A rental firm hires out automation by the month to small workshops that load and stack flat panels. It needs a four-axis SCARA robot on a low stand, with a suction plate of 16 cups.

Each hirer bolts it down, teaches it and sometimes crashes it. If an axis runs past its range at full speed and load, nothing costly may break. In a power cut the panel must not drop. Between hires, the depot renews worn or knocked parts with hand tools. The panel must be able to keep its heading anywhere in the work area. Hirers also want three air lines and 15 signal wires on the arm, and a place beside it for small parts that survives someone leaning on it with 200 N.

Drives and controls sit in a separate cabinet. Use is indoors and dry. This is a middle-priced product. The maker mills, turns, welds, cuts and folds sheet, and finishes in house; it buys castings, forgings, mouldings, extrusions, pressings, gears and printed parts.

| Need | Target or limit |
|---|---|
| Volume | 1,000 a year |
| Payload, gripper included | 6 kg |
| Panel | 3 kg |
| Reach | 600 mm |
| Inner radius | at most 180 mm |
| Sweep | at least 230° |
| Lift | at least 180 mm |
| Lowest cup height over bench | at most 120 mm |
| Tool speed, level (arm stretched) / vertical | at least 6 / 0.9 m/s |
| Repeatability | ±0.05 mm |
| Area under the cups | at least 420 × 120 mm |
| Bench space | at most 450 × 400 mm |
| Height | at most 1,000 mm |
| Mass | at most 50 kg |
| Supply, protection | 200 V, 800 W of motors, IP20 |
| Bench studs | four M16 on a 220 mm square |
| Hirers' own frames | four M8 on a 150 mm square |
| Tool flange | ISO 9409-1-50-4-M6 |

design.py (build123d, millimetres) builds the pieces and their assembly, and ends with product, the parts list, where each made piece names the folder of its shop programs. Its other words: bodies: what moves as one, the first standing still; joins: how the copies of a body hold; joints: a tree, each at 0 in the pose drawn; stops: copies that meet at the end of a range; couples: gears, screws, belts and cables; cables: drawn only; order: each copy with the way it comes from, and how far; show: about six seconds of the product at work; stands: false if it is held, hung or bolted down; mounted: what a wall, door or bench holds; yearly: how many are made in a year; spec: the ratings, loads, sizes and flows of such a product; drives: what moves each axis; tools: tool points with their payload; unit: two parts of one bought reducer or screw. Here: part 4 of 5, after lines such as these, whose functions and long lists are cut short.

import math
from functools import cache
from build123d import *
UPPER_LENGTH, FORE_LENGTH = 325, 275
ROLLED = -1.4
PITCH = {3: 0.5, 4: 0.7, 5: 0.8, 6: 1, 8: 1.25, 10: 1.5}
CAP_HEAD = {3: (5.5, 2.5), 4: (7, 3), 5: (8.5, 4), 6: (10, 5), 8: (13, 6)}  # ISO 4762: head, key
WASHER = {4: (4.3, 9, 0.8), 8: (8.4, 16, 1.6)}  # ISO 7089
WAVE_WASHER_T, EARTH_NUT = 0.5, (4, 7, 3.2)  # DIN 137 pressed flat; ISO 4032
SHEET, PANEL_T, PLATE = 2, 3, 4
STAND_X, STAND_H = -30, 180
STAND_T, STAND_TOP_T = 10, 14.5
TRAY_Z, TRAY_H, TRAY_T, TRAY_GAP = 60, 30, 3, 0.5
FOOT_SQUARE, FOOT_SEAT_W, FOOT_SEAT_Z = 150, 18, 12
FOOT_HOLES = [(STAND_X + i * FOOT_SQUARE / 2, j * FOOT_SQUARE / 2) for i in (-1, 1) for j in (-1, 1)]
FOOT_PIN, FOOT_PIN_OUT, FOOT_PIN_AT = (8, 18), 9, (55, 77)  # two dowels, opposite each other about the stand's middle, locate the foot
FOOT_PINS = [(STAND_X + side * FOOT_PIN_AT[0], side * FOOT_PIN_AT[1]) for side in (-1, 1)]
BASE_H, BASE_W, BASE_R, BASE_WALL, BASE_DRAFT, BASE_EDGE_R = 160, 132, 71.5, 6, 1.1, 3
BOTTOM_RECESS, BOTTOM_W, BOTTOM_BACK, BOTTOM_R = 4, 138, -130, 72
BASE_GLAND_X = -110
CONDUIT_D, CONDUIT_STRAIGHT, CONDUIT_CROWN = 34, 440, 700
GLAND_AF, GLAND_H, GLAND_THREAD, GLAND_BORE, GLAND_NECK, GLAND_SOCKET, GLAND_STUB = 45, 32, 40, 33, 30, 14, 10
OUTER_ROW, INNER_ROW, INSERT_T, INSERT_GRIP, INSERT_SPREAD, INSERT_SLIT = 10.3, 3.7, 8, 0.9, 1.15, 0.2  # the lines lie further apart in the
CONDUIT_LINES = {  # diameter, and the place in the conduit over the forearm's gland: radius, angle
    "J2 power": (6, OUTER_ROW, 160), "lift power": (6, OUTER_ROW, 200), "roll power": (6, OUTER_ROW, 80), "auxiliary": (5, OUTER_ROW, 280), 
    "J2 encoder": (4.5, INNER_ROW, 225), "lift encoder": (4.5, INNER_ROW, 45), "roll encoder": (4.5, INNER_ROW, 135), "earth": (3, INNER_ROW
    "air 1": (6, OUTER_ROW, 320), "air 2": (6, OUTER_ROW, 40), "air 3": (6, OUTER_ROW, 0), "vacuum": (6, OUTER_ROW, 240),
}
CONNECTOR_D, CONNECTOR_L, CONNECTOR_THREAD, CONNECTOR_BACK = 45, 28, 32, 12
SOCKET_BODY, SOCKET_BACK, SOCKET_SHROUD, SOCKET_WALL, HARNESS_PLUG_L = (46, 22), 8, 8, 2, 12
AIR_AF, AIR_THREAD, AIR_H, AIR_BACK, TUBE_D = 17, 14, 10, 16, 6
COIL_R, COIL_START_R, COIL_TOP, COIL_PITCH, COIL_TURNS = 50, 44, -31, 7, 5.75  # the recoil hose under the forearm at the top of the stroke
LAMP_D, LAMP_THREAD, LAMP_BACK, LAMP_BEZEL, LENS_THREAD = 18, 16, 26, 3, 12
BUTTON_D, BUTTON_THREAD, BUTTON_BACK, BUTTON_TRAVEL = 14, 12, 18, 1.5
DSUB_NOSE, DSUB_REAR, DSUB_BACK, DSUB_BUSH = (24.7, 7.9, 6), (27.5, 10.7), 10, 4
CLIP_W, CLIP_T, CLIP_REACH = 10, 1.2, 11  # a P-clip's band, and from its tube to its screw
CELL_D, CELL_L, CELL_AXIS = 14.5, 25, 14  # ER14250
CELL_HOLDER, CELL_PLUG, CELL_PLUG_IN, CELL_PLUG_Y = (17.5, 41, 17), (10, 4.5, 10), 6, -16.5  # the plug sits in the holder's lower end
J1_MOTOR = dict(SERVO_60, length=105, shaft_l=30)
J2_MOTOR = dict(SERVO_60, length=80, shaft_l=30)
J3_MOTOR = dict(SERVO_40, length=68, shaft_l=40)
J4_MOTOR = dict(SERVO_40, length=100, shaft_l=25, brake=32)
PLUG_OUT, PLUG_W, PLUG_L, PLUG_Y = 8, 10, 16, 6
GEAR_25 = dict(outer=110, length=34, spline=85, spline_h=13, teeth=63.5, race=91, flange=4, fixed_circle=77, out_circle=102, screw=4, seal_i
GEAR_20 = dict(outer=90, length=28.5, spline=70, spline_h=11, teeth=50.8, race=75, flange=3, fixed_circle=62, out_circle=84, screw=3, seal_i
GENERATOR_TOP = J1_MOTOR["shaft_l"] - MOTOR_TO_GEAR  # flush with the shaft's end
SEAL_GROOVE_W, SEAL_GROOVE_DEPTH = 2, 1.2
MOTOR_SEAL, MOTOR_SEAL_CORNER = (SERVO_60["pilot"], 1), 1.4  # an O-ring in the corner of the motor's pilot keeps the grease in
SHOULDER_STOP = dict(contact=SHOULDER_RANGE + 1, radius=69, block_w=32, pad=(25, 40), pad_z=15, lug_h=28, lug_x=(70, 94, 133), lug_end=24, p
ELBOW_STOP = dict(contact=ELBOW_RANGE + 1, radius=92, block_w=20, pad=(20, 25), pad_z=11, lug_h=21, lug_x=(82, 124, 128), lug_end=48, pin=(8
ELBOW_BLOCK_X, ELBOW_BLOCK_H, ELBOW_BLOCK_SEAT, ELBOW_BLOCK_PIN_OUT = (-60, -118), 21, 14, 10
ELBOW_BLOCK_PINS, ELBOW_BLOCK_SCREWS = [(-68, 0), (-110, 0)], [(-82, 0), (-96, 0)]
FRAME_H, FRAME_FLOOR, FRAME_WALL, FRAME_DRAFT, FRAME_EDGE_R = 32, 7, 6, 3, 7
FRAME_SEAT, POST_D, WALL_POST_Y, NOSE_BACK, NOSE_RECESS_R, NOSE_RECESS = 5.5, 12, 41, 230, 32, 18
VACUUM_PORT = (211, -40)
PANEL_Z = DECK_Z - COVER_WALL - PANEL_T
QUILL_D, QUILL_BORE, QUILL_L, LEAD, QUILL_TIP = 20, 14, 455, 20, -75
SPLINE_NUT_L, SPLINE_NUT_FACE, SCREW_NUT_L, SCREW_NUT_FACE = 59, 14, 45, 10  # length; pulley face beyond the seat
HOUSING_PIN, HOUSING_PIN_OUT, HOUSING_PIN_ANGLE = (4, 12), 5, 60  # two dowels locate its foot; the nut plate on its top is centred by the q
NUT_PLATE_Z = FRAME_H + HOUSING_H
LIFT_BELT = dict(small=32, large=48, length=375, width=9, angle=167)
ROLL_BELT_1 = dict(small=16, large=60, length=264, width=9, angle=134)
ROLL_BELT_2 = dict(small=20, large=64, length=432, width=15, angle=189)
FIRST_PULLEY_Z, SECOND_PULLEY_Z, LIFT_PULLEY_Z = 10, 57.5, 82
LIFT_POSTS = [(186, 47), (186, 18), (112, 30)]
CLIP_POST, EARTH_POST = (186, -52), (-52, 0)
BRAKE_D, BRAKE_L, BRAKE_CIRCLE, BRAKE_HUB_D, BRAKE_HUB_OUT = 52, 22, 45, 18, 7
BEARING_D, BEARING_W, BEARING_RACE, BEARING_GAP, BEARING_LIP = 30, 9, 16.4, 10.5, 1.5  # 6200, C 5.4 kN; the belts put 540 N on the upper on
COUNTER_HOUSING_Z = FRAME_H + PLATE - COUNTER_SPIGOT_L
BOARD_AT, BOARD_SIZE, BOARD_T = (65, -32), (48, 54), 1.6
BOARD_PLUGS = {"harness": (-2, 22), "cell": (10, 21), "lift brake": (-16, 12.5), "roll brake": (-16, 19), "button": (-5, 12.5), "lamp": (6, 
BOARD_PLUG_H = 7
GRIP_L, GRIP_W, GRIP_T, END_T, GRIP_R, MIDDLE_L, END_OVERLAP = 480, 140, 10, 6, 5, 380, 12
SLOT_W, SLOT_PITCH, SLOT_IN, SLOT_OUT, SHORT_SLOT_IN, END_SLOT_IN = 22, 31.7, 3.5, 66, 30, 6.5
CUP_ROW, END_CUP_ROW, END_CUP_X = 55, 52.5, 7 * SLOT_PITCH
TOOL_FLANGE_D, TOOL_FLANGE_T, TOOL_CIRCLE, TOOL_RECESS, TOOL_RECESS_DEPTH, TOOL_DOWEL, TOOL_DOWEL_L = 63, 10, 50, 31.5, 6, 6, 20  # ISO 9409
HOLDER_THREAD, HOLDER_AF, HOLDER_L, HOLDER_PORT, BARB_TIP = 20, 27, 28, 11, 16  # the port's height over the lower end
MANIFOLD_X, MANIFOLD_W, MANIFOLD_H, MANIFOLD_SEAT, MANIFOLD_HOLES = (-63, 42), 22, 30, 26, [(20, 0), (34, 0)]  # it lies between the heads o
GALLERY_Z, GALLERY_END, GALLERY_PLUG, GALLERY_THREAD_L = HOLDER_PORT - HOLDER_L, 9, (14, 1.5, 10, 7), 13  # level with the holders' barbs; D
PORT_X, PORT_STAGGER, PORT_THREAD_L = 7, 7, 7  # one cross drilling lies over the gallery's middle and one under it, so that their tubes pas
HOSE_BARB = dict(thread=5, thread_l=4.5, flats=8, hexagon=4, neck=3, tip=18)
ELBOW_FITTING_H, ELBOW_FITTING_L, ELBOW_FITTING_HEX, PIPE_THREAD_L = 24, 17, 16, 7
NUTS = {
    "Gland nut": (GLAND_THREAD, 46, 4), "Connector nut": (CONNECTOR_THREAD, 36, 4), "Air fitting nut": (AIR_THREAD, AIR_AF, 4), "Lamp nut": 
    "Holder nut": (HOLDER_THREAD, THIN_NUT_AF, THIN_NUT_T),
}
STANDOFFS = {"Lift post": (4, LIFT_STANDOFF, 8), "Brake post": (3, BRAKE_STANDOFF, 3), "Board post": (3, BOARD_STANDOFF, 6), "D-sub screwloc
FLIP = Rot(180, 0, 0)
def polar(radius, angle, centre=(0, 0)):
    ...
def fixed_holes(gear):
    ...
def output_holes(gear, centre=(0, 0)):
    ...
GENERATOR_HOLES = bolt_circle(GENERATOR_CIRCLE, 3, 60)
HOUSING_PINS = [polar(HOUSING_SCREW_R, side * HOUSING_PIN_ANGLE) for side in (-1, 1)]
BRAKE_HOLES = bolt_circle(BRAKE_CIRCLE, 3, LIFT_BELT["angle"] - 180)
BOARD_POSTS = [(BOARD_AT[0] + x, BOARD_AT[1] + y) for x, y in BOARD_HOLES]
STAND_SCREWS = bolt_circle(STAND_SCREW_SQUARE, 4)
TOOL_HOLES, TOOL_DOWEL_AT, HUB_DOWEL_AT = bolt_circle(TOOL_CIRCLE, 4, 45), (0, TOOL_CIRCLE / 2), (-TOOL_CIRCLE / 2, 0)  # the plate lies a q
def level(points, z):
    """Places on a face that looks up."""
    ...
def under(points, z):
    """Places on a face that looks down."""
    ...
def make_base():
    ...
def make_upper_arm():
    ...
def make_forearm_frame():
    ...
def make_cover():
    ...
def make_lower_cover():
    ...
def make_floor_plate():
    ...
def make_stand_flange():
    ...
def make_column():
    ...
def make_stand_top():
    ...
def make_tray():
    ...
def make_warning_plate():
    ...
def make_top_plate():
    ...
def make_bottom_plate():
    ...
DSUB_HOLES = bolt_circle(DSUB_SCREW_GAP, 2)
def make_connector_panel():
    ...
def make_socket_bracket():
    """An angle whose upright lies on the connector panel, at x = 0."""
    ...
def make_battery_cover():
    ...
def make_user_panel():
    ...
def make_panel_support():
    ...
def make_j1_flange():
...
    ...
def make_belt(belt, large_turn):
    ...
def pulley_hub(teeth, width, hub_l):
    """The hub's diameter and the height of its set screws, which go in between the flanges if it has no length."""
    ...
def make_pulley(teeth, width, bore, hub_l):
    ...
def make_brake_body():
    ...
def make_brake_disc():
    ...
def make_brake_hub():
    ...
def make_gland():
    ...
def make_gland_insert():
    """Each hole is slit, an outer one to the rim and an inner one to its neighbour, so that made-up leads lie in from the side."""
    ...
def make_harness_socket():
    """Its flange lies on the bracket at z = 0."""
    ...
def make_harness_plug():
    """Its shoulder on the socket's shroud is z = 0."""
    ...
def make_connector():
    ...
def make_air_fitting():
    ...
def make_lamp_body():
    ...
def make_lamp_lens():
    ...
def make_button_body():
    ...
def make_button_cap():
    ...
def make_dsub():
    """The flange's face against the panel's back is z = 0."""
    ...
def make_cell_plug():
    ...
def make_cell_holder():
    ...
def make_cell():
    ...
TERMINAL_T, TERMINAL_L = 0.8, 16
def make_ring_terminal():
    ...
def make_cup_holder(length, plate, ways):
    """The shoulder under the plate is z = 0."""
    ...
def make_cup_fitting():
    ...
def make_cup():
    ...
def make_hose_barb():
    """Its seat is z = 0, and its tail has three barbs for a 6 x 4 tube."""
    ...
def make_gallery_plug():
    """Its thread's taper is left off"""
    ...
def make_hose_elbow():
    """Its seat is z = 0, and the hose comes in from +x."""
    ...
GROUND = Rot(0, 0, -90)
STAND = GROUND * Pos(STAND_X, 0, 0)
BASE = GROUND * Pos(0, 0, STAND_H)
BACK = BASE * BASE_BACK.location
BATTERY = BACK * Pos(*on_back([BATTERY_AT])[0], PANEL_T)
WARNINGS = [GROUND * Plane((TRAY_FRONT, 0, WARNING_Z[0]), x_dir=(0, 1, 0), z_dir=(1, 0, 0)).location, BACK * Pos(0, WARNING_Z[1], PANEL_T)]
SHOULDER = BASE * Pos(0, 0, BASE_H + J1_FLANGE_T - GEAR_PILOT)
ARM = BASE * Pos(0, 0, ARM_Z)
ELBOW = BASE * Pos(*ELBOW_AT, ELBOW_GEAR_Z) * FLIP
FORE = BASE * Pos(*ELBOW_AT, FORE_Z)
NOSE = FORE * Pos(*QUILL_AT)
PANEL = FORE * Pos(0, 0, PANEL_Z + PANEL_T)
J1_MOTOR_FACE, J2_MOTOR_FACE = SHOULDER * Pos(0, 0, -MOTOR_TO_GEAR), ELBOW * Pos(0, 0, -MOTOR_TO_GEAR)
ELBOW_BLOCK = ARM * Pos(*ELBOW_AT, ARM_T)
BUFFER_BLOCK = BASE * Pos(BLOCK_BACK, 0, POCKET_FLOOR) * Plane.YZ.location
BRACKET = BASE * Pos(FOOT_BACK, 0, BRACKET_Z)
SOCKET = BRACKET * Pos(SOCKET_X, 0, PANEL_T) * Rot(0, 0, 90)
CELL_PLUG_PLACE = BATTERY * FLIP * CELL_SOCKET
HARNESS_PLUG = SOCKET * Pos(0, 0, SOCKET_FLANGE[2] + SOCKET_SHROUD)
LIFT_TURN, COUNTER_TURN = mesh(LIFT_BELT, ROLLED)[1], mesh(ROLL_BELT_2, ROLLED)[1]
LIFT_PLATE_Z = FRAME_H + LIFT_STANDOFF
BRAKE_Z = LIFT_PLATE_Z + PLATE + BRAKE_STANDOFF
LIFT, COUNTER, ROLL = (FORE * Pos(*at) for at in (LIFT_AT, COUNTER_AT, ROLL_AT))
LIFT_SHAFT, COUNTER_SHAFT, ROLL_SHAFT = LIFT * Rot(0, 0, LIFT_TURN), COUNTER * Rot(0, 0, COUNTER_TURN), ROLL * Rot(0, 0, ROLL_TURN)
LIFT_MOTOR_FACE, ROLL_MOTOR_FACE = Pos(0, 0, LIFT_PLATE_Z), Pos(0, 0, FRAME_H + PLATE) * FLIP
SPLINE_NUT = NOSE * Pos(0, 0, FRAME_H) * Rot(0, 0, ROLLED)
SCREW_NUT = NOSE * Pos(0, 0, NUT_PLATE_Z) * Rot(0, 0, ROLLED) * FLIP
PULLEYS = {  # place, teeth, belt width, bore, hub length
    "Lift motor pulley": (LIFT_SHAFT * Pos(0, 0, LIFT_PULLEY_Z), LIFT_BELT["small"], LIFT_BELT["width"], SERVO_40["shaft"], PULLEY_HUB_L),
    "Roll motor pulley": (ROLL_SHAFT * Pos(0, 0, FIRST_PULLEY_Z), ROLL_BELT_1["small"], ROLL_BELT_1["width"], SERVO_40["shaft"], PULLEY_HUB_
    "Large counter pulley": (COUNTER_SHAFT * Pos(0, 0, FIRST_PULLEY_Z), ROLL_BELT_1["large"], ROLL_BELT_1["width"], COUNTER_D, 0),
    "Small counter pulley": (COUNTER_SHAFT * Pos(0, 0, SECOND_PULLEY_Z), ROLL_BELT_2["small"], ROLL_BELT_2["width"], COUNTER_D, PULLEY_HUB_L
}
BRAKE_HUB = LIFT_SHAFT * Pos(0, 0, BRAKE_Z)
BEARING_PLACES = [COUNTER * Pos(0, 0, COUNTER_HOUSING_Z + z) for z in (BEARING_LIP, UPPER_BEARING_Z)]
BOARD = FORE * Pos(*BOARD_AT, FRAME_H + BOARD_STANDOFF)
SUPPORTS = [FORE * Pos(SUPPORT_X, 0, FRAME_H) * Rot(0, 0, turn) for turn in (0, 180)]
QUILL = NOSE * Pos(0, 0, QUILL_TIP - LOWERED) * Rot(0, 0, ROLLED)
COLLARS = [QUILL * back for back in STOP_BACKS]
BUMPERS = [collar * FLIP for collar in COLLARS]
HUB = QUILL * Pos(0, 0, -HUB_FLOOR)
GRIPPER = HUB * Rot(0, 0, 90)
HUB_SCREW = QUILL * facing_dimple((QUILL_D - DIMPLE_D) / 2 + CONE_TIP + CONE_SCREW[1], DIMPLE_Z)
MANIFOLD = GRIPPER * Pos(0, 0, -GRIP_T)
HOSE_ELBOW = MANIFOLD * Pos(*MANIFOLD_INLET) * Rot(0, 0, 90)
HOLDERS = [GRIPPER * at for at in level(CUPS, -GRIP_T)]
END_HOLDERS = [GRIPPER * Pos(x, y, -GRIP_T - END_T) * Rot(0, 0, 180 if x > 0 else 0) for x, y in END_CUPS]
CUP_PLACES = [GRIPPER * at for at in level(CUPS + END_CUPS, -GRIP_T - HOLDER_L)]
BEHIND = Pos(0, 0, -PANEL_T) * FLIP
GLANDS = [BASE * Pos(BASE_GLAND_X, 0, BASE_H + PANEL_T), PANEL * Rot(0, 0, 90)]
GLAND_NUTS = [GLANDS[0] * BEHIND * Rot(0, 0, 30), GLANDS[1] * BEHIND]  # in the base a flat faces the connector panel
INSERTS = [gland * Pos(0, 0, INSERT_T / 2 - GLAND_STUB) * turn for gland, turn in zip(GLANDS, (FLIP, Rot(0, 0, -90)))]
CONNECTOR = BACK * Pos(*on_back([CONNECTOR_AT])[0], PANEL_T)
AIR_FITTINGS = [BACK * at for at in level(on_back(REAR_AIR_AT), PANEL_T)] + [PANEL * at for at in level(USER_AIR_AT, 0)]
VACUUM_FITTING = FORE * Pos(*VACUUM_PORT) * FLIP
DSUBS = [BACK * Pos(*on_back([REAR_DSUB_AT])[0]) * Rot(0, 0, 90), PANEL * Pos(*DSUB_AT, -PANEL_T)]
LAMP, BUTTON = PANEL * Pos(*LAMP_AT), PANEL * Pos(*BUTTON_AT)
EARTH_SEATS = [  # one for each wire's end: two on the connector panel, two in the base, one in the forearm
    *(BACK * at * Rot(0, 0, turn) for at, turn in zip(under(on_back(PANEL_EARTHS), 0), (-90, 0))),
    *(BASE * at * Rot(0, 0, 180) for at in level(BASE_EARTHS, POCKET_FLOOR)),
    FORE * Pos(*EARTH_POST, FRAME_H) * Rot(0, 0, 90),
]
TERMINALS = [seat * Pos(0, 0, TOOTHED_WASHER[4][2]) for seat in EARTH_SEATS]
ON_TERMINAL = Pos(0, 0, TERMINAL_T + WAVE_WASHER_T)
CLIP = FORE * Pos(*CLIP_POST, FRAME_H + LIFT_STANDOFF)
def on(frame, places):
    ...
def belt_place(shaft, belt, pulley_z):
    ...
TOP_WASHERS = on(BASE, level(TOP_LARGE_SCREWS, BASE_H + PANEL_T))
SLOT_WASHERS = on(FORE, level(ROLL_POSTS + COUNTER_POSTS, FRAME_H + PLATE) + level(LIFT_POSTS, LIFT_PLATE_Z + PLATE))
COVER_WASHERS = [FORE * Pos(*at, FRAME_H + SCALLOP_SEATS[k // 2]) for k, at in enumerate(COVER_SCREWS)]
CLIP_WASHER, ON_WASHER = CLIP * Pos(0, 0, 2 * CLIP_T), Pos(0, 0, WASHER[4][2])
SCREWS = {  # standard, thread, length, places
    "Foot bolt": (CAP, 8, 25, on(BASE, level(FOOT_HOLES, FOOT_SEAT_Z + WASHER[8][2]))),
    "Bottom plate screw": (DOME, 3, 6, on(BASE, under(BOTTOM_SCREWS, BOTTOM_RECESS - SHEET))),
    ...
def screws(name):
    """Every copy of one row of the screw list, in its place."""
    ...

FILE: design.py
if __name__ == "__main__":
    end_plate, support, bumper, snap_ring, hose_barb, earth_nut = make_end_plate(), make_panel_support(), make_bumper(), make_snap_ring(), make_hose_barb(), make_lock_nut(*EARTH_NUT)
    generator_washer, stand_screw, key = make_generator_washer(), make_sunk_screw(10, 2 * STAND_T), make_key()
    shoulder_pin, shoulder_pad, elbow_pin, elbow_pad = make_dowel(*SHOULDER_STOP["pin"]), make_pad(*SHOULDER_STOP["pad"]), make_dowel(*ELBOW_STOP["pin"]), make_pad(*ELBOW_STOP["pad"])
    housing_pin, foot_pin, toothed_washer, top_washer = make_dowel(*HOUSING_PIN), make_dowel(*FOOT_PIN), make_toothed_washer(4), make_toothed_washer(5)
    gland, insert, air_fitting, dsub, terminal, nut_ring = make_gland(), make_gland_insert(), make_air_fitting(), make_dsub(), make_ring_terminal(), make_nut_ring()
    foot_washer, small_washer, bearing_inner, bearing_outer = make_washer(8), make_washer(4), make_bearing_inner(), make_bearing_outer()

    wave_washer, screwlock, motor_seal = ring(*WASHER[4][:2], WAVE_WASHER_T), make_standoff(*STANDOFFS["D-sub screwlock"]), make_o_ring(*MOTOR_SEAL)
    lift_post, brake_post, board_post = make_standoff(*STANDOFFS["Lift post"]), make_standoff(*STANDOFFS["Brake post"]), make_standoff(*STANDOFFS["Board post"])
    gland_nut, air_nut, holder_nut = make_lock_nut(*NUTS["Gland nut"]), make_lock_nut(*NUTS["Air fitting nut"]), make_lock_nut(*NUTS["Holder nut"])
    holder, end_holder, cup_fitting, cup = make_cup_holder(HOLDER_L, GRIP_T, (0, 180)), make_cup_holder(HOLDER_L - END_T, END_T, (0,)), make_cup_fitting(), make_cup()
    warning_plate = make_warning_plate()
    pulley = {name: make_pulley(*sizes) for name, (_, *sizes) in PULLEYS.items()}
    assembly = Compound(children=[
        STAND * make_floor_plate(),  # Floor plate-1
        STAND * Pos(0, 0, STAND_T) * make_stand_flange(),  # Stand flange-1
        STAND * Pos(0, 0, 2 * STAND_T) * make_column(),  # Column-1
        STAND * Pos(0, 0, STAND_H - STAND_TOP_T) * make_stand_top(),  # Stand top-1
        GROUND * Pos(0, 0, TRAY_Z) * make_tray(),  # Tray-1
        *[STAND * at * stand_screw for at in under(STAND_SCREWS, 0)],  # Stand screw
        *[BASE * at * foot_pin for at in under(FOOT_PINS, FOOT_PIN_OUT)],  # Foot pin
        *[at * warning_plate for at in WARNINGS],  # Warning plate

        BASE * make_base(),  # Base-1
        *[BASE * at * foot_washer for at in level(FOOT_HOLES, FOOT_SEAT_Z)],  # Foot washer
        BASE * Pos(0, 0, BOTTOM_RECESS - SHEET) * make_bottom_plate(),  # Bottom plate-1
        BASE * Pos(0, 0, BASE_H) * make_top_plate(),  # Top plate-1
        *[at * top_washer for at in TOP_WASHERS],  # Top plate washer
        BACK * make_connector_panel(),  # Connector panel-1
        CONNECTOR * make_connector(),  # Connector-1
        CONNECTOR * BEHIND * make_lock_nut(*NUTS["Connector nut"]),  # Connector nut-1
        BRACKET * make_socket_bracket(),  # Socket bracket-1
        SOCKET * make_harness_socket(),  # Harness socket-1
        HARNESS_PLUG * make_harness_plug(),  # Harness plug-1
        BATTERY * make_battery_cover(),  # Battery cover-1
        BATTERY * FLIP * make_cell_holder(),  # Cell holder-1
        CELL_PLUG_PLACE * make_cell_plug(),  # Cell plug-1
        BATTERY * Pos(0, 0, -CELL_AXIS) * make_cell(),  # Cell-1
        *[at * gland for at in GLANDS],  # Gland
        *[at * insert for at in INSERTS],  # Gland insert
        *[at * gland_nut for at in GLAND_NUTS],  # Gland nut
        *[at * air_fitting for at in AIR_FITTINGS + [VACUUM_FITTING]],  # Air fitting
        *[at * air_nut for at in [fitting * BEHIND for fitting in AIR_FITTINGS] + [FORE * Pos(*VACUUM_PORT, FRAME_SEAT)]],  # Air fitting nut
        *[at * dsub for at in DSUBS],  # D-sub
        *[socket * at * screwlock for socket in DSUBS for at in level(DSUB_HOLES, PANEL_T)],  # D-sub screwlock
        *[at * toothed_washer for at in EARTH_SEATS],  # Toothed washer
        *[at * terminal for at in TERMINALS],  # Earth terminal
        *[at * Pos(0, 0, TERMINAL_T) * wave_washer for at in TERMINALS],  # Earth washer
        *[at * ON_TERMINAL * earth_nut for at in TERMINALS[:2]],  # Earth nut

        SHOULDER * make_j1_flange(),  # J1 flange-1
        SHOULDER * make_circular_spline(GEAR_25),  # J1 circular spline-1
        SHOULDER * make_roller_inner_ring(GEAR_25),  # J1 inner ring-1
        SHOULDER * make_roller_outer_ring(GEAR_25),  # J1 outer ring-1
        SHOULDER * make_flexspline(GEAR_25),  # J1 flexspline-1
        SHOULDER * make_wave_generator(GEAR_25),  # J1 wave generator-1
        SHOULDER * Pos(0, 0, SEAL_GROOVE_DEPTH / 2) * make_o_ring(*GEAR_25["seal_in"]),  # J1 inner O-ring-1
        SHOULDER * Pos(0, 0, GEAR_25["length"] - SEAL_GROOVE_DEPTH / 2) * make_o_ring(*GEAR_25["seal_out"]),  # J1 outer O-ring-1
        J1_MOTOR_FACE * make_motor_stator(J1_MOTOR),  # J1 stator-1
        J1_MOTOR_FACE * make_motor_rotor(J1_MOTOR),  # J1 rotor-1
        J1_MOTOR_FACE * make_motor_encoder(J1_MOTOR),  # J1 encoder-1
        *[face * key_place(J1_MOTOR) * key for face in (J1_MOTOR_FACE, J2_MOTOR_FACE)],  # Key
        *[face * Pos(0, 0, MOTOR_SEAL[1] / 2) * motor_seal for face in (J1_MOTOR_FACE, J2_MOTOR_FACE)],  # Motor O-ring
        *[gear * Pos(0, 0, GENERATOR_TOP) * generator_washer for gear in (SHOULDER, ELBOW)],  # Generator washer

        BUFFER_BLOCK * make_buffer_block(),  # Buffer block-1
        ARM * make_shoulder_lug(),  # Shoulder lug-1
        *[ARM * seat.location * shoulder_pad for seat in pad_seats(SHOULDER_STOP)],  # Buffer pad
        *[ARM * at * shoulder_pin for at in under(SHOULDER_STOP["pins"], SHOULDER_STOP["pin_out"])],  # J1 stop pin
        ELBOW_BLOCK * make_elbow_block(),  # Elbow block-1
        FORE * make_elbow_lug(),  # Elbow lug-1
        *[FORE * seat.location * elbow_pad for seat in pad_seats(ELBOW_STOP)],  # Elbow pad
        *[at * elbow_pin for at in on(ELBOW_BLOCK, level(ELBOW_BLOCK_PINS, -ELBOW_BLOCK_PIN_OUT)) + on(FORE, under(ELBOW_STOP["pins"], ELBOW_STOP["pin_out"]))],  # J2 stop pin

        ARM * make_upper_arm(),  # Upper arm-1
        ELBOW * make_j2_flange(),  # J2 flange-1
        ELBOW * make_circular_spline(GEAR_20),  # J2 circular spline-1
        ELBOW * make_roller_inner_ring(GEAR_20),  # J2 inner ring-1
        ELBOW * make_roller_outer_ring(GEAR_20),  # J2 outer ring-1
        ELBOW * make_flexspline(GEAR_20),  # J2 flexspline-1
        ELBOW * make_wave_generator(GEAR_20),  # J2 wave generator-1
        ELBOW * Pos(0, 0, SEAL_GROOVE_DEPTH / 2) * make_o_ring(*GEAR_20["seal_in"]),  # J2 inner O-ring-1
        ELBOW * Pos(0, 0, GEAR_20["length"] - SEAL_GROOVE_DEPTH / 2) * make_o_ring(*GEAR_20["seal_out"]),  # J2 outer O-ring-1
        J2_MOTOR_FACE * make_motor_stator(J2_MOTOR),  # J2 stator-1
        J2_MOTOR_FACE * make_motor_rotor(J2_MOTOR),  # J2 rotor-1
        J2_MOTOR_FACE * make_motor_encoder(J2_MOTOR),  # J2 encoder-1

        FORE * make_forearm_frame(),  # Forearm frame-1
        FORE * make_cover(),  # Cover-1
        *[at * small_washer for at in COVER_WASHERS],  # Cover washer
        NOSE * FLIP * make_lower_cover(),  # Lower cover-1
        *[at * support for at in SUPPORTS],  # Panel support
        FORE * Pos(0, 0, PANEL_Z) * make_user_panel(),  # User panel-1
        LAMP * make_lamp_body(),  # Lamp-1
        LAMP * make_lamp_lens(),  # Lamp lens-1
        LAMP * BEHIND * make_lock_nut(*NUTS["Lamp nut"]),  # Lamp nut-1
        BUTTON * make_button_body(),  # Button-1
        BUTTON * make_button_cap(),  # Button cap-1
        BUTTON * BEHIND * make_lock_nut(*NUTS["Button nut"]),  # Button nut-1
        *[FORE * at * board_post for at in level(BOARD_POSTS, FRAME_H)],  # Board post
        BOARD * make_junction_board(),  # Junction board-1
        FORE * Pos(*CLIP_POST, FRAME_H) * lift_post,  # Clip post-1
        CLIP * make_p_clip(),  # Tube clip-1
        CLIP_WASHER * small_washer,  # Clip washer-1

        *[FORE * at * lift_post for at in level(LIFT_POSTS, FRAME_H)],  # Lift post
        LIFT * LIFT_MOTOR_FACE * make_lift_plate(),  # Lift plate-1
        LIFT * LIFT_MOTOR_FACE * make_motor_stator(J3_MOTOR),  # Lift stator-1
        LIFT_SHAFT * LIFT_MOTOR_FACE * make_motor_rotor(J3_MOTOR),  # Lift rotor-1
        LIFT * LIFT_MOTOR_FACE * make_motor_encoder(J3_MOTOR),  # Lift encoder-1
        PULLEYS["Lift motor pulley"][0] * pulley["Lift motor pulley"],  # Lift motor pulley-1
        *[LIFT * at * brake_post for at in level(BRAKE_HOLES, LIFT_PLATE_Z + PLATE)],  # Brake post
        LIFT * Pos(0, 0, BRAKE_Z) * make_brake_body(),  # Brake-1
        BRAKE_HUB * make_brake_disc(),  # Brake disc-1
        BRAKE_HUB * make_brake_hub(),  # Brake hub-1
        belt_place(LIFT, LIFT_BELT, LIFT_PULLEY_Z) * make_belt(LIFT_BELT, ROLLED),  # Lift belt-1

        ROLL * Pos(0, 0, FRAME_H) * make_roll_plate(),  # Roll plate-1
        ROLL * ROLL_MOTOR_FACE * make_motor_stator(J4_MOTOR),  # Roll stator-1
        ROLL_SHAFT * ROLL_MOTOR_FACE * make_motor_rotor(J4_MOTOR),  # Roll rotor-1
        ROLL * ROLL_MOTOR_FACE * make_motor_brake(J4_MOTOR),  # Roll brake-1
        ROLL_SHAFT * ROLL_MOTOR_FACE * make_motor_disc(J4_MOTOR),  # Roll brake disc-1
        ROLL * ROLL_MOTOR_FACE * make_motor_encoder(J4_MOTOR),  # Roll encoder-1
        PULLEYS["Roll motor pulley"][0] * pulley["Roll motor pulley"],  # Roll motor pulley-1
        belt_place(ROLL, ROLL_BELT_1, FIRST_PULLEY_Z) * make_belt(ROLL_BELT_1, COUNTER_TURN),  # First roll belt-1
        COUNTER * Pos(0, 0, FRAME_H) * make_counter_plate(),  # Counter plate-1
        COUNTER * Pos(0, 0, COUNTER_HOUSING_Z) * make_counter_housing(),  # Counter housing-1
        COUNTER_SHAFT * Pos(0, 0, FIRST_PULLEY_Z) * make_countershaft(),  # Countershaft-1
        *[at * bearing_inner for at in BEARING_PLACES],  # Bearing inner ring
        *[at * bearing_outer for at in BEARING_PLACES],  # Bearing outer ring
        BEARING_PLACES[0] * Pos(0, 0, BEARING_W) * make_bearing_spacer(),  # Bearing spacer-1
        BEARING_PLACES[1] * Pos(0, 0, BEARING_W) * make_circlip(),  # Circlip-1
        PULLEYS["Large counter pulley"][0] * pulley["Large counter pulley"],  # Large counter pulley-1
        PULLEYS["Small counter pulley"][0] * pulley["Small counter pulley"],  # Small counter pulley-1
        belt_place(COUNTER, ROLL_BELT_2, SECOND_PULLEY_Z) * make_belt(ROLL_BELT_2, ROLLED),  # Second roll belt-1
        *[at * small_washer for at in SLOT_WASHERS],  # Slot washer

        NOSE * Pos(0, 0, FRAME_H) * nut_ring,  # Spline nut ring-1
        SPLINE_NUT * make_spline_nut(),  # Spline nut-1
        SPLINE_NUT * Pos(0, 0, SPLINE_NUT_FACE) * make_spline_pulley(),  # Spline pulley-1
        NOSE * Pos(0, 0, FRAME_H) * make_nut_housing(),  # Nut housing-1
        *[NOSE * at * housing_pin for at in level(HOUSING_PINS, FRAME_H - HOUSING_PIN_OUT)],  # Housing pin
        NOSE * Pos(0, 0, NUT_PLATE_Z) * make_nut_plate(),  # Nut plate-1
        NOSE * Pos(0, 0, NUT_PLATE_Z) * FLIP * nut_ring,  # Screw nut ring-1
        SCREW_NUT * make_screw_nut(),  # Screw nut-1
        SCREW_NUT * Pos(0, 0, SCREW_PULLEY_FACE) * make_screw_pulley(),  # Screw pulley-1
        QUILL * make_quill(),  # Quill-1
        COLLARS[0] * make_lower_collar(),  # Lower collar-1
        COLLARS[1] * make_stop_collar(),  # Stop collar-1
        *[at * bumper for at in BUMPERS],  # Bumper
        *[QUILL * at * snap_ring for at in RING_PLACES],  # Snap ring

        HUB * make_gripper_hub(),  # Gripper hub-1
        HUB_SCREW * make_cone_screw(),  # Hub set screw-1
        GRIPPER * make_tool_spigot(),  # Tool spigot-1
        GRIPPER * Pos(*TOOL_DOWEL_AT, -GRIP_T) * make_dowel(TOOL_DOWEL, TOOL_DOWEL_L),  # Tool dowel-1
        GRIPPER * Pos(0, 0, -GRIP_T) * make_gripper_plate(),  # Gripper plate-1
        *[GRIPPER * Pos(0, 0, -GRIP_T - END_T) * Rot(0, 0, turn) * end_plate for turn in (0, 180)],  # End plate
        MANIFOLD * make_manifold(),  # Manifold-1
        MANIFOLD * GALLERY_MOUTH.location * make_gallery_plug(),  # Gallery plug-1
        *[MANIFOLD * seat.location * hose_barb for seat in PORTS],  # Hose barb
        HOSE_ELBOW * make_hose_elbow(),  # Hose elbow-1
        *[at * holder for at in HOLDERS],  # Cup holder
        *[at * end_holder for at in END_HOLDERS],  # End cup holder
        *[at * Pos(0, 0, plate) * holder_nut for row, plate in ((HOLDERS, GRIP_T), (END_HOLDERS, END_T)) for at in row],  # Holder nut
        *[at * cup_fitting for at in CUP_PLACES],  # Cup fitting
        *[at * cup for at in CUP_PLACES],  # Cup

        *screws("Foot bolt"),  # Foot bolt
        *screws("Bottom plate screw"),  # Bottom plate screw
        *screws("Small top screw"),  # Small top screw
        *screws("Large top screw"),  # Large top screw
        *screws("Rear panel screw"),  # Rear panel screw
        *screws("Battery cover screw"),  # Battery cover screw
        *screws("Cell holder screw"),  # Cell holder screw
        *screws("Earth screw"),  # Earth screw
        *screws("Bracket screw"),  # Bracket screw
        *screws("Socket screw"),  # Socket screw
        *screws("Jack screw"),  # Jack screw
        *screws("J1 spline screw"),  # J1 spline screw
        *screws("J1 motor screw"),  # J1 motor screw
        *screws("J1 shaft screw"),  # J1 shaft screw
        *screws("J1 generator screw"),  # J1 generator screw
        *screws("J2 spline screw"),  # J2 spline screw
        *screws("J2 motor screw"),  # J2 motor screw
        *screws("J2 shaft screw"),  # J2 shaft screw
        *screws("J2 generator screw"),  # J2 generator screw
        *screws("J1 flange screw"),  # J1 flange screw
        *screws("J1 output screw"),  # J1 output screw
        *screws("J2 flange screw"),  # J2 flange screw
        *screws("J2 output screw"),  # J2 output screw
        *screws("Buffer screw"),  # Buffer screw
        *screws("Shoulder lug screw"),  # Shoulder lug screw
        *screws("Elbow block screw"),  # Elbow block screw
        *screws("Elbow lug screw"),  # Elbow lug screw
        *screws("Housing screw"),  # Housing screw
        *screws("Spline ring screw"),  # Spline ring screw
        *screws("Spline pulley screw"),  # Spline pulley screw
        *screws("Nut plate screw"),  # Nut plate screw
        *screws("Screw ring screw"),  # Screw ring screw
        *screws("Screw pulley screw"),  # Screw pulley screw
        *screws("Lift motor screw"),  # Lift motor screw
        *screws("Roll motor screw"),  # Roll motor screw
        *screws("Counter housing screw"),  # Counter housing screw
        *screws("Brake screw"),  # Brake screw
        *screws("Slot screw"),  # Slot screw
        *screws("Clip screw"),  # Clip screw
        *screws("Set screw"),  # Set screw
        *screws("Board screw"),  # Board screw
        *screws("Support foot screw"),  # Support foot screw
        *screws("Support top screw"),  # Support top screw
        *screws("Front cover screw"),  # Front cover screw
        *screws("Rear cover screw"),  # Rear cover screw
        *screws("Panel corner screw"),  # Panel corner screw
        *screws("Lower cover screw"),  # Lower cover screw
        *screws("Clamp screw"),  # Clamp screw
        *screws("Tool screw"),  # Tool screw
        *screws("End plate screw"),  # End plate screw
        *screws("Manifold screw"),  # Manifold screw
    ])


# ================================================================ Cables and tubes
ABOVE, BELOW, REAR, FRONT = [0, 0, 1], [0, 0, -1], [0, 1, 0], [0, -1, 0]
POWER, SIGNAL, EARTH, AIR, RED = "#e07a1f plastic", "#2e7d4f plastic", "#b9c42a plastic", "#4a8fd0 plastic", "#c0281e plastic"
PIN_ROW = 11.5  # the radius at which the leads leave the connector's back
SOCKET_WAYS = {
    "lift power": (17, -6), "J2 power": (6, -6), "roll power": (-6, -6), "roll encoder": (-17, -6), "auxiliary": (17, 6), "J2 encoder": (6, 6), "lift encoder": (-6, 6), "user lines": (-17, 6), "battery": (-20, 0),
}
TAIL_D = 4  # the loose wires of one lead, from the panel's connectors to the socket


def point(frame, at=(0, 0, 0)):
    return [round(value, 3) for value in (frame * Pos(*at)).position]


def heading(frame, way):
    return [round(value, 4) + 0.0 for value in ((frame * Pos(*way)).position - frame.position).normalized()]


def port(frame, at, way):
    """Where a lead leaves a plug or a fitting, and its way out."""
    return point(frame, at), heading(frame, way)


def back_of(frame, depth, at=(0, 0)):
    return port(frame, (*at, -depth), BELOW)


def pin(angle):
    return back_of(CONNECTOR, CONNECTOR_BACK, polar(PIN_ROW, angle))


def motor_plug(face, motor, encoder, way):
    """The end (way along z) or the outer face (way along -x) of a motor's plug."""
    x, y, z = plug_at(motor, encoder)
    return port(face, (x + way[0] * PLUG_OUT / 2, y, z + way[2] * PLUG_L / 2), way)


def socket_way(name):
    return back_of(SOCKET, SOCKET_BACK, SOCKET_WAYS[name])


def harness_way(name):
    return port(HARNESS_PLUG, (*SOCKET_WAYS[name], HARNESS_PLUG_L), ABOVE)


def cell_way(side):
    return port(CELL_PLUG_PLACE, (side * CELL_PLUG[0] / 4, 0, CELL_PLUG[2]), ABOVE)


def board_plug(name):
    return port(BOARD, (*BOARD_PLUGS[name], BOARD_T + BOARD_PLUG_H), ABOVE)


def barrel(terminal):
    return port(terminal, (TERMINAL_L, 0, 2.4), (1, 0, 0))


OUTWARD = (-1, 0, 0)
THROUGH_CLIP = port(CLIP, (0, CLIP_REACH, TUBE_D / 2 + CLIP_T), (1, 0, 0))  # the clip keeps the vacuum tube off the roll belt
LIFT_MOTOR, ROLL_MOTOR = LIFT * LIFT_MOTOR_FACE, ROLL * ROLL_MOTOR_FACE
TRUNK = {  # through the conduit: colour, end in the base, end in the forearm
    "J2 power": (POWER, harness_way("J2 power"), motor_plug(J2_MOTOR_FACE, J2_MOTOR, False, BELOW)),
    "lift power": (POWER, harness_way("lift power"), motor_plug(LIFT_MOTOR, J3_MOTOR, False, ABOVE)),
    "roll power": (POWER, harness_way("roll power"), motor_plug(ROLL_MOTOR, J4_MOTOR, False, BELOW)),
    "J2 encoder": (SIGNAL, harness_way("J2 encoder"), motor_plug(J2_MOTOR_FACE, J2_MOTOR, True, BELOW)),
    "lift encoder": (SIGNAL, harness_way("lift encoder"), motor_plug(LIFT_MOTOR, J3_MOTOR, True, ABOVE)),
    "roll encoder": (SIGNAL, harness_way("roll encoder"), motor_plug(ROLL_MOTOR, J4_MOTOR, True, OUTWARD)),
    "auxiliary": ("black plastic", harness_way("auxiliary"), board_plug("harness")),
    "user lines": ("black plastic", harness_way("user lines"), back_of(DSUBS[1], DSUB_BACK)),
    "earth": (EARTH, barrel(TERMINALS[3]), barrel(TERMINALS[4])),
    "air 1": (AIR, back_of(AIR_FITTINGS[3], AIR_BACK), back_of(AIR_FITTINGS[4], AIR_BACK)),
    "air 2": (AIR, back_of(AIR_FITTINGS[0], AIR_BACK), back_of(AIR_FITTINGS[5], AIR_BACK)),
    "air 3": (AIR, back_of(AIR_FITTINGS[2], AIR_BACK), back_of(AIR_FITTINGS[6], AIR_BACK)),
    "vacuum": (AIR, back_of(AIR_FITTINGS[1], AIR_BACK), back_of(VACUUM_FITTING, AIR_BACK)),
}
TAILS = {  # where each lead of the harness plug comes from
    "J2 power": pin(90), "lift power": pin(130), "roll power": pin(50), "J2 encoder": back_of(CONNECTOR, CONNECTOR_BACK), "lift encoder": pin(330), "roll encoder": pin(10), "auxiliary": pin(170),
    "user lines": back_of(DSUBS[0], DSUB_BACK),
}
LEADS = {  # within one link: diameter, colour, link, the two ends
    **{f"{name} tail": (TAIL_D, TRUNK[name][0], "base", source, socket_way(name)) for name, source in TAILS.items()},
    "J1 power": (6, POWER, "base", pin(290), motor_plug(J1_MOTOR_FACE, J1_MOTOR, False, BELOW)),
    "J1 encoder": (4.5, SIGNAL, "base", pin(250), motor_plug(J1_MOTOR_FACE, J1_MOTOR, True, BELOW)),
    "panel earth": (3, EARTH, "base", pin(210), barrel(TERMINALS[0])),
    "base earth": (3, EARTH, "base", barrel(TERMINALS[1]), barrel(TERMINALS[2])),
    "J1 battery": (2, RED, "base", cell_way(-1), motor_plug(J1_MOTOR_FACE, J1_MOTOR, True, ABOVE)),
    "battery": (2, RED, "base", cell_way(1), socket_way("battery")),
    "J2 battery": (2, RED, "forearm", board_plug("J2"), motor_plug(J2_MOTOR_FACE, J2_MOTOR, True, OUTWARD)),
    "lift battery": (2, RED, "forearm", board_plug("J3"), motor_plug(LIFT_MOTOR, J3_MOTOR, True, OUTWARD)),
    "roll battery": (2, RED, "forearm", board_plug("J4"), motor_plug(ROLL_MOTOR, J4_MOTOR, True, ABOVE)),
    "roll brake": (3, "black plastic", "forearm", board_plug("roll brake"), port(ROLL_MOTOR * Pos(0, 0, PLUG_L / 2), brake_plug_at(J4_MOTOR), ABOVE)),
    "lift brake": (3, "black plastic", "forearm", board_plug("lift brake"), port(LIFT * Rot(0, 0, 20), (-BRAKE_D / 2, 0, BRAKE_Z + BRAKE_L - 6), OUTWARD)),
    "button": (3, "black plastic", "forearm", board_plug("button"), back_of(BUTTON, BUTTON_BACK)),
    "lamp": (3, "black plastic", "forearm", board_plug("lamp"), back_of(LAMP, LAMP_BACK)),
}
# Every lead that hangs on a hatch lies in a service loop, hooked through no other: with all of them connected, the top plate lifts 100, and the connector panel and the cell's cover draw out 100.
WAYS = {  # the points between the ends, each with its direction
    "base": {
        "J2 power": [((-94, 5, 108), (-14, -1, 21)), ((-107, 3, 117), (-22, -4, 5)), ((-123, -4, 115), (-19, -13, -12)), ((-130, -12, 105), (-4, -15, -20)),
                     ((-126, -24, 88), (8, -13, -11)), ((-118, -37, 84), (9, -16, 2)), ((-113, -46, 88), (9, -17, 14)), ((-109, -54, 102), (1, -4, 21)),
                     ((-110, -51, 118), (-3, 8, 13)), ((-111, -39, 128), (0, 8, 3)), ((-115, -21, 131), (-9, 16, 4)), ((-120, -10, 138), (-4, 17, 18))],
        "lift power": [((-91, 18, 113), (-2, -2, 13)), ((-97, 9, 128), (-13, -18, 13)), ((-107, -6, 130), (-8, -14, -5)), ((-109, -23, 126), (3, -12, -1)), ((-105, -33, 123), (4, -8, -5)),
                       ((-97, -45, 106), (5, -3, -8)), ((-77, -41, 88), (15, 15, -11)), ((-71, -30, 84), (3, 13, -2)), ((-71, -17, 85), (-5, 20, 6)), ((-78, -4, 94), (-11, 9, 11)),
                       ((-96, -2, 106), (-9, -3, 4)), ((-112, -3, 123), (-4, 3, 7)), ((-117, 2, 132), (-7, 8, 17))],
        "roll power": [((-95, -13, 113), (-8, -9, 10)), ((-103, -24, 118), (-2, -3, 0)), ((-108, -40, 113), (1, -20, -12)), ((-101, -52, 102), (14, -8, -13)), ((-81, -53, 92), (13, 3, -3)),
                       ((-65, -43, 93), (15, 19, 7)), ((-61, -26, 99), (-2, 9, 3)), ((-68, -15, 104), (-4, 3, 2)), ((-102, -13, 129), (-15, 3, 20))],
        "J2 encoder": [((-106, 7, 108), (-14, 6, 19)), ((-115, 12, 114), (-22, 13, 4)), ((-124, 17, 112), (-16, 9, -11)), ((-130, 21, 103), (-4, 5, -18)), ((-127, 34, 87), (4, 13, -5)),
                       ((-108, 51, 69), (10, 5, -4)), ((-91, 55, 71), (16, 1, 11)), ((-82, 51, 88), (0, -5, 9)), ((-97, 34, 107), (-13, -15, 4)), ((-106, 24, 107), (-2, -3, 0)),
                       ((-124, 2, 117), (-2, -4, 5)), ((-124, -3, 128), (7, -4, 22)), ((-116, 0, 142), (11, 13, 19))],
        "lift encoder": [((-111, -13, 116), (-5, -10, 11)), ((-114, -30, 124), (0, -1, 0)), ((-112, -46, 115), (2, -11, -18)), ((-111, -48, 102), (1, 2, -8)),
                         ((-111, -38, 89), (-5, 20, -11)), ((-117, -24, 88), (-10, 20, 9)), ((-123, -15, 100), (-4, 5, 23)), ((-120, -15, 122), (8, 1, 12))],
        "roll encoder": [((-89, -21, 106), (3, -13, 15)), ((-71, -54, 111), (5, -2, -1)), ((-43, -42, 105), (10, 22, -1)), ((-45, -23, 107), (-10, 13, 3)),
                         ((-81, -17, 112), (-20, -3, -3)), ((-106, -20, 109), (-13, 4, 2)), ((-116, -14, 115), (-9, 11, 14)), ((-118, -9, 127), (2, 2, 13))],
        "auxiliary": [((-101, 20, 105), (2, 6, 9)), ((-97, 34, 113), (6, 20, 1)), ((-73, 54, 109), (23, 6, -4)), ((-57, 51, 107), (3, -2, 0)),
                      ((-49, 39, 106), (4, -21, -3)), ((-51, 27, 105), (-12, -21, -1)), ((-70, 16, 107), (-21, 0, 5)), ((-87, 21, 117), (-12, 4, 17))],

        "user lines": [((-103, -11, 116), (0, 11, 13)), ((-102, 1, 123), (2, 16, 3)), ((-99, 17, 120), (2, 5, -3)), ((-92, 26, 111), (14, 9, -12)), ((-69, 22, 94), (7, -8, -5)),
                       ((-65, -14, 93), (-1, -2, 1)), ((-79, -24, 108), (-14, 1, 15)), ((-97, -21, 124), (-18, -1, 18)), ((-112, -15, 138), (-5, 6, 8))],
        "earth": [((-116, -39, 140), (-13, -19, -9)), ((-115, -55, 127), (3, -3, -11)), ((-117, -50, 111), (-7, 10, -8)), ((-127, -40, 111), (-17, 11, 13)),
                  ((-125, -41, 146), (21, -1, 10)), ((-100, -33, 136), (5, 11, -7)), ((-102, -9, 137), (-10, 13, 7))],
        "air 1": [((-108, 36, 120), (18, 10, -11)), ((-97, 46, 109), (11, 13, -10)), ((-71, 53, 96), (20, -7, -6)), ((-57, 39, 93), (3, -8, 0)),
                  ((-57, 23, 95), (-5, -13, 3)), ((-66, 12, 100), (-19, -12, 11)), ((-84, 8, 113), (-12, -2, 15)), ((-95, 7, 137), (-12, 1, 16))],
        "air 2": [((-105, 12, 105), (15, 2, 2)), ((-85, 11, 100), (16, -1, -12)), ((-74, 16, 89), (3, 4, -4)), ((-66, 22, 82), (20, 9, -10)),
                  ((-53, 25, 80), (22, 1, 3)), ((-41, 23, 85), (9, -4, 7)), ((-34, 16, 95), (4, -13, 15)), ((-36, 6, 105), (-11, -16, 14)),
                  ((-45, -2, 110), (-15, -8, 3)), ((-72, -6, 108), (-19, 4, 0)), ((-89, -5, 114), (-18, -1, 16)), ((-98, -5, 133), (-1, 0, 17))],
        "air 3": [((-94, 11, 112), (22, 1, -9)), ((-84, 14, 106), (17, 9, -17)), ((-75, 24, 90), (11, 15, -18)), ((-61, 37, 83), (19, 12, 1)), ((-41, 42, 93), (4, -1, 4)),
                  ((-34, 36, 103), (3, -7, 7)), ((-36, 17, 113), (-11, -23, 3)), ((-53, 2, 109), (-20, -5, -7)), ((-85, 1, 114), (-9, -1, 8)), ((-97, 0, 144), (-3, -1, 11))],
        "vacuum": [((-85, 39, 95), (3, 2, -3)), ((-80, 45, 84), (1, 5, -12)), ((-86, 51, 68), (-3, 1, -3)),
                   ((-103, 52, 61), (-8, -1, 0)), ((-119, 45, 66), (-14, -13, 12)), ((-114, 19, 118), (1, -1, 8))],
        "J2 power tail": [((-115, 8, 53), (14, 3, -14)), ((-107, 9, 49), (20, 2, -3)), ((-99, 9, 50), (18, -3, 7)), ((-92, 7, 56), (8, -3, 14))],
        "lift power tail": [((-116, 13, 51), (19, -2, -17)), ((-102, 15, 47), (14, 4, 3)), ((-94, 17, 52), (11, 1, 13))],
        "roll power tail": [((-115, 0, 51), (19, 0, -15)), ((-102, -1, 48), (14, -3, 3)), ((-96, -3, 51), (8, -4, 7))],
        "J2 encoder tail": [((-115, 5, 47), (20, -6, 7)), ((-104, 5, 56), (11, 5, 21))],
        "lift encoder tail": [((-109, -5, 49), (18, -5, 18))],
        "roll encoder tail": [((-102, -15, 47), (22, -7, 9))],
        "auxiliary tail": [((-105, 17, 55), (7, 0, 9))],
        "user lines tail": [((-107, -23, 50), (13, 12, 11))],
        "J1 power": [((-97, -11, 25), (13, -17, -4)), ((-82, -31, 18), (7, -7, -4)), ((-63, -48, 11), (18, -7, -5)), ((-41, -49, 8), (8, 3, 0)),
                     ((-27, -36, 11), (5, 12, 3)), ((-25, -19, 20), (-3, 14, 11)), ((-32, -5, 35), (-8, 11, 22))],
        "J1 encoder": [((-97, 27, 39), (5, 6, 2)), ((-77, 43, 42), (15, 5, 7)), ((-37, 55, 44), (17, 0, -8)),
                       ((-26, 52, 32), (1, -1, -2)), ((-25, 37, 16), (-4, -23, -10)), ((-30, 11, 23), (-3, -16, 19))],
        "panel earth": [((-112, 19, 44), (19, 10, 13)), ((-108, 25, 52), (-2, 13, 16)), ((-112, 30, 58), (-17, 12, 12)), ((-119, 33, 60), (-23, 6, 1)), ((-128, 34, 57), (-8, 1, -7))],
        "base earth": [((-129, 9, 142), (12, -12, -11)), ((-122, 7, 135), (14, 5, -20)), ((-119, 38, 100), (7, -5, -24)), ((-88, 50, 82), (12, 11, 14)), ((-118, 41, 138), (9, -17, 14))],
        "J1 battery": [((-106, -33, 105), (4, -17, -8)), ((-123, -46, 84), (-3, -4, -21)), ((-79, -48, 52), (13, 17, -1)), ((-73, -31, 64), (9, 9, 20)),
                       ((-65, -32, 76), (6, -1, 18)), ((-54, -17, 88), (7, 16, 12)), ((-36, 7, 91), (15, 8, -19))],
        "battery": [((-110, -31, 106), (16, -8, -11)), ((-107, -35, 100), (-1, -14, -18)), ((-130, -40, 83), (-2, 5, -18)), ((-123, -43, 33), (18, -1, -18)), ((-103, -46, 32), (22, 1, 11))],
    },
    "forearm": {
        "J2 power": [((-29, -2, 128), (-5, -1, -13))],
        "lift power": [((13, -4, 138), (11, 3, -8)), ((60, -4, 105), (16, -2, -10)), ((91, 0, 88), (14, 6, -8))],
        "J2 encoder": [((-8, 3, 150), (-5, 2, -16))],
        "lift encoder": [((33, 5, 145), (13, -1, -9)), ((68, 4, 121), (16, -1, -10)), ((96, 8, 93), (5, 3, -7)), ((118, 26, 58), (5, 6, -12))],
        "roll encoder": [((14, 23, 146), (13, 4, -4))],
        "auxiliary": [((35, -10, 114), (10, 0, -12))],
        "user lines": [((-4, 9, 135), (7, 1, -9)), ((20, 13, 126), (15, 3, 3))],
        "earth": [((-14, -1, 135), (-11, -3, -11)), ((-46, 28, 75), (-1, 6, -11))],
        "air 1": [((48, -10, 133), (9, -1, 0))],
        "air 2": [((69, 13, 149), (11, 1, 5))],
        "air 3": [((32, 1, 151), (14, -1, -6)), ((55, 0, 152), (12, 0, 7))],
        "vacuum": [((152, -40, 83), (14, 2, -6))],
        "vacuum drop": [((204, -40, 74), (1, 0, -1))],
        "J2 battery": [((38, -38, 89), (-9, 1, 12)), ((-26, -29, 117), (-12, 2, -2)), ((-55, -13, 88), (1, 6, -11))],
        "lift battery": [((71, -30, 66), (7, 10, 2)), ((90, -2, 59), (11, 11, -5)), ((106, 43, 45), (11, 6, -10))],
        "roll battery": [((64, -9, 87), (-7, 10, 13))],
        "roll brake": [((62, -4, 74), (11, 7, 9))],
        "lift brake": [((104, 10, 124), (13, 7, 3)), ((108, 12, 125), (11, 5, 3))],
        "button": [((56, -23, 105), (0, 0, 12))],
        "lamp": [((49, -17, 121), (-5, 2, 11))],
    },
}


def between(link, name):
    frame = BASE if link == "base" else FORE
    return [[link, *port(frame, at, way)] for at, way in WAYS[link].get(name, [])]


def leaving(link, end):
    return [link, *end]


def entering(link, end):
    return [link, end[0], [0.0 - value for value in end[1]]]


def arch(place=(0, 0), beyond=GLAND_H - GLAND_SOCKET):
    """The conduit's line, or that of a lead in it; the bundle is laid with half a twist, and spreads to the inserts at its ends."""
    stations = [
        ("base", BASE * Pos(BASE_GLAND_X, 0, BASE_H + PANEL_T + beyond), 180),
        ("base", BASE * Pos(BASE_GLAND_X, 0, BASE_H + PANEL_T + GLAND_H), 180),
        ("base", BASE * Pos(BASE_GLAND_X, 0, CONDUIT_STRAIGHT), 120),
        ("upper arm", BASE * Pos((BASE_GLAND_X + UPPER_LENGTH) / 2, 0, CONDUIT_CROWN - CONDUIT_D / 2) * Rot(0, 90, 0), 60),  # the crown stands free, and only swings with the arm
        ("forearm", PANEL * Pos(0, 0, GLAND_H) * Rot(0, 180, 0), 0),
        ("forearm", PANEL * Pos(0, 0, beyond) * Rot(0, 180, 0), 0),
    ]
    spreads = [INSERT_SPREAD, 1, 1, 1, 1, INSERT_SPREAD]
    return [[link, *port(frame * Rot(0, 0, twist), (-spread * place[0], spread * place[1], 0), ABOVE)] for (link, frame, twist), spread in zip(stations, spreads)]


def cable(diameter, finish, *through):
    return {"d": diameter, "finish": finish, "through": list(through)}


def trunk_line(name):
    (diameter, *place), (colour, low, high) = CONDUIT_LINES[name], TRUNK[name]
    clipped = [["forearm", *THROUGH_CLIP], *between("forearm", "vacuum drop")] if name == "vacuum" else []
    return cable(diameter, colour, leaving("base", low), *between("base", name), *arch(polar(*place), -GLAND_STUB), *between("forearm", name), *clipped, entering("forearm", high))


def coil():
    """A PA12 recoil hose, set to its coil, hangs round the lower cover's sleeve: the stroke opens its pitch from 7 to 41, and a turn of the roll winds its radius down to 43 or up to 60.

    Wound up and short, it leans on the sleeve, which keeps it upright and off the quill's collar and bumper.

    Its upper half is drawn on the forearm and its lower half on the quill
    """
    quarters, fall = round(4 * COIL_TURNS), COIL_PITCH / (math.tau * COIL_R)
    bend_r = -COIL_TOP - AIR_H
    bend = [["forearm", *port(FORE * Pos(*VACUUM_PORT) * Pos(bend_r, 0, -AIR_H) * Rot(0, -angle, 0), (-bend_r, 0, 0), BELOW)] for angle in (45, 90)]
    halves = [("forearm", NOSE) if k <= quarters / 2 else ("quill", QUILL * Pos(0, 0, -QUILL_TIP)) for k in range(quarters + 1)]
    radii = [COIL_START_R] + [COIL_R] * quarters
    return [*bend, *([link, *port(frame * Rot(0, 0, 90 * (k - 1)), (radii[k], 0, COIL_TOP - k * COIL_PITCH / 4), (0, 1, -fall))] for k, (link, frame) in enumerate(halves))]


def feed(end, side):
    """A quarter loop of tube from a barb of the manifold, across its twin, to the first cup of a half row."""
    tip = SLOT_PITCH - BARB_TIP
    radius, stations = tip + PORT_X, [((-end * PORT_X, side * (MANIFOLD_W / 2 + HOSE_BARB["tip"]), GALLERY_Z + end * PORT_STAGGER), (0, side, 0))]
    for angle in (0, 22.5, 45, 67.5, 90):
        (across, along), (height, slope) = polar(1, angle), polar(end * PORT_STAGGER, 2 * angle)
        stations.append(((end * (tip - radius * across), side * (CUP_ROW - radius * (1 - along)), GALLERY_Z + (end * PORT_STAGGER + height) / 2), (end * along, side * across, -slope / radius)))
    return cable(TUBE_D, AIR, *(["quill", *port(MANIFOLD, at, way)] for at, way in stations))


def branches():
    """The four feeds, and short tubes on from cup to cup."""
    holders = [*((k * SLOT_PITCH, CUP_ROW) for k in (1, 3, 5)), (END_CUP_X, END_CUP_ROW)]
    quarters = [(end, side) for end in (-1, 1) for side in (-1, 1)]
    return [feed(*quarter) for quarter in quarters] + [
        cable(TUBE_D, AIR, ["quill", *port(MANIFOLD, (end * (x0 + BARB_TIP), side * y0, GALLERY_Z), (end, 0, 0))], ["quill", *port(MANIFOLD, (end * (x1 - BARB_TIP), side * y1, GALLERY_Z), (end, 0, 0))])
        for end, side in quarters for (x0, y0), (x1, y1) in zip(holders, holders[1:])]


CABLES = [
    cable(CONDUIT_D, "#6b6b66 plastic", *arch()),
    *[trunk_line(name) for name in TRUNK],
    *[cable(d, colour, leaving(link, first), *between(link, name), entering(link, last)) for name, (d, colour, link, first, last) in LEADS.items()],
    cable(TUBE_D, AIR, leaving("forearm", port(VACUUM_FITTING, (0, 0, AIR_H), ABOVE)), *coil(), entering("quill", port(HOSE_ELBOW, (ELBOW_FITTING_L, 0, ELBOW_FITTING_H), (1, 0, 0)))),
    *branches(),
]


# ================================================================ The product
COUNTS = {
    "Stand screw": 4, "Warning plate": 2, "Foot washer": 4, "Gland": 2, "Gland insert": 2, "Gland nut": 2, "Air fitting": 8, "Air fitting nut": 8, "D-sub": 2, "D-sub screwlock": 4, "Earth terminal": 5, "Earth washer": 5,
    "Key": 2, "Motor O-ring": 2, "Cover washer": 4, "Generator washer": 2, "Toothed washer": 5, "Earth nut": 2, "Top plate washer": 2, "Foot pin": 2, "Housing pin": 2, "Elbow pad": 2, "J2 stop pin": 4,
    "Buffer pad": 2, "J1 stop pin": 2, "Panel support": 2, "Board post": 4, "Lift post": 3, "Brake post": 3, "Bearing inner ring": 2, "Bearing outer ring": 2, "Slot washer": 9, "Snap ring": 2, "Hose barb": 4,
    "Bumper": 2, "End plate": 2, "Cup holder": 12, "End cup holder": 4, "Holder nut": 16, "Cup fitting": 16, "Cup": 16, **{name: len(row[3]) for name, row in SCREWS.items()},
}
IVORY, WHITE, ZINC, BRIGHT, BLACK = "#f4f2ea paint", "#f6f6f4 paint", "zinc steel", "#eceeee aluminium", "black plastic"
STEEL, SHEET_STEEL, BAR, PLATE_ALLOY = "mild steel S235", "steel DC01", "aluminium 6061-T6", "aluminium 5052-H32"
CASTING = "aluminium A356"  # heat treated to T6 before it is milled


def copies(*entries):
    """Copy names: a piece's name stands for all its copies, (name, first, last) for some."""
    spans = [(entry, 1, COUNTS.get(entry, 1)) if isinstance(entry, str) else (entry[0], entry[1], entry[-1]) for entry in entries]
    return [f"{name}-{k}" for name, first, last in spans for k in range(first, last + 1)]


def made(name, material, finish):
    return {name: {"folder": name.lower().replace(" ", "_"), "material": material, "finish": finish}}


def bought(name, material, finish, grams, threads=(), **more):
    return {"bought": name, "material": material, "finish": finish, "grams": grams, **({"threads": list(threads)} if threads else {}), **more}


def thread(size, start, end, at=(0, 0), male=False, pitch=None):
    return {"male": male, "d": size, "pitch": pitch or PITCH[size], "from": [*at, start], "to": [*at, end]}


def side_threads(z, bore, hub):
    """The two tapped holes of a hub's set screws."""
    return [{"male": False, "d": 4, "pitch": PITCH[4], "from": [x * bore / 2, y * bore / 2, z], "to": [x * hub / 2, y * hub / 2, z]} for x, y in ((1, 0), (0, 1))]


def motor_pieces(axis, motor, name, grams):
    tapped = [thread(4, motor["shaft_l"], motor["shaft_l"] - 12)] if motor["shaft"] > 10 else []
    brake = {f"{axis} brake": bought(name, "steel", "#2b2b2e paint", grams[3]), f"{axis} brake disc": bought(name, "phenolic laminate", "dark grey plastic", grams[4])} if motor["brake"] else {}
    return {
        f"{axis} stator": bought(name, "steel", "#2b2b2e paint", grams[0]),
        f"{axis} rotor": bought(name, "steel", "steel", grams[1], tapped),
        f"{axis} encoder": bought(name, "PBT-GF30", BLACK, grams[2]),
        **brake,
    }


def reducer_pieces(joint, gear, name, grams):
    face = gear["length"] - gear["flange"]
    parts = {
        "circular spline": [thread(gear["screw"], 0, 9, at) for at in fixed_holes(gear)], "inner ring": [], "outer ring": [thread(gear["screw"], face, face - 12, at) for at in output_holes(gear)],
        "flexspline": [], "wave generator": [thread(3, GENERATOR_TOP, GENERATOR_TOP - 10, at) for at in GENERATOR_HOLES],
    }
    seals = {f"{joint} {side} O-ring": {"bought": "ORING {}x{}".format(*gear[key])} for side, key in (("inner", "seal_in"), ("outer", "seal_out"))}
    return {**{f"{joint} {part}": bought(name, "steel", "steel", mass, threads) for (part, threads), mass in zip(parts.items(), grams)}, **seals}


def nut_piece(name, kind, pitch, grams):
    size, flats, height = NUTS[name]
    return {name: bought(f"{kind} M{size} x {pitch}, {flats} across flats, {height} high, nickel-plated brass", "brass", "chrome", grams, [thread(size, 0, height, pitch=pitch)])}


def standoff_piece(name, grams, like=None):
    size, length, stud = STANDOFFS[like or name]
    threads = [thread(size, 0, -stud, male=True), thread(size, length, max(length - 10, 1))]
    return {name: bought(f"male-female hexagon standoff M{size} x {length} + {stud}, {CAP_HEAD[size][0]} across flats, steel", "steel", ZINC, grams, threads)}


def pulley_piece(name, grams):
    _, teeth, width, bore, hub_l = PULLEYS[name]
    hub, z = pulley_hub(teeth, width, hub_l)
    return {name: bought(f"timing pulley 3GT, {teeth} teeth, for a {width} mm belt, bore {bore}, flanged{'' if hub_l else ', without hub'}", "aluminium", BRIGHT, grams, side_threads(z, bore, hub))}


def belt_piece(belt, grams):
    return bought(f"timing belt {belt['length']}-3GT-{belt['width']}, glass cords", "rubber CR", "black rubber", grams, flexible=True)
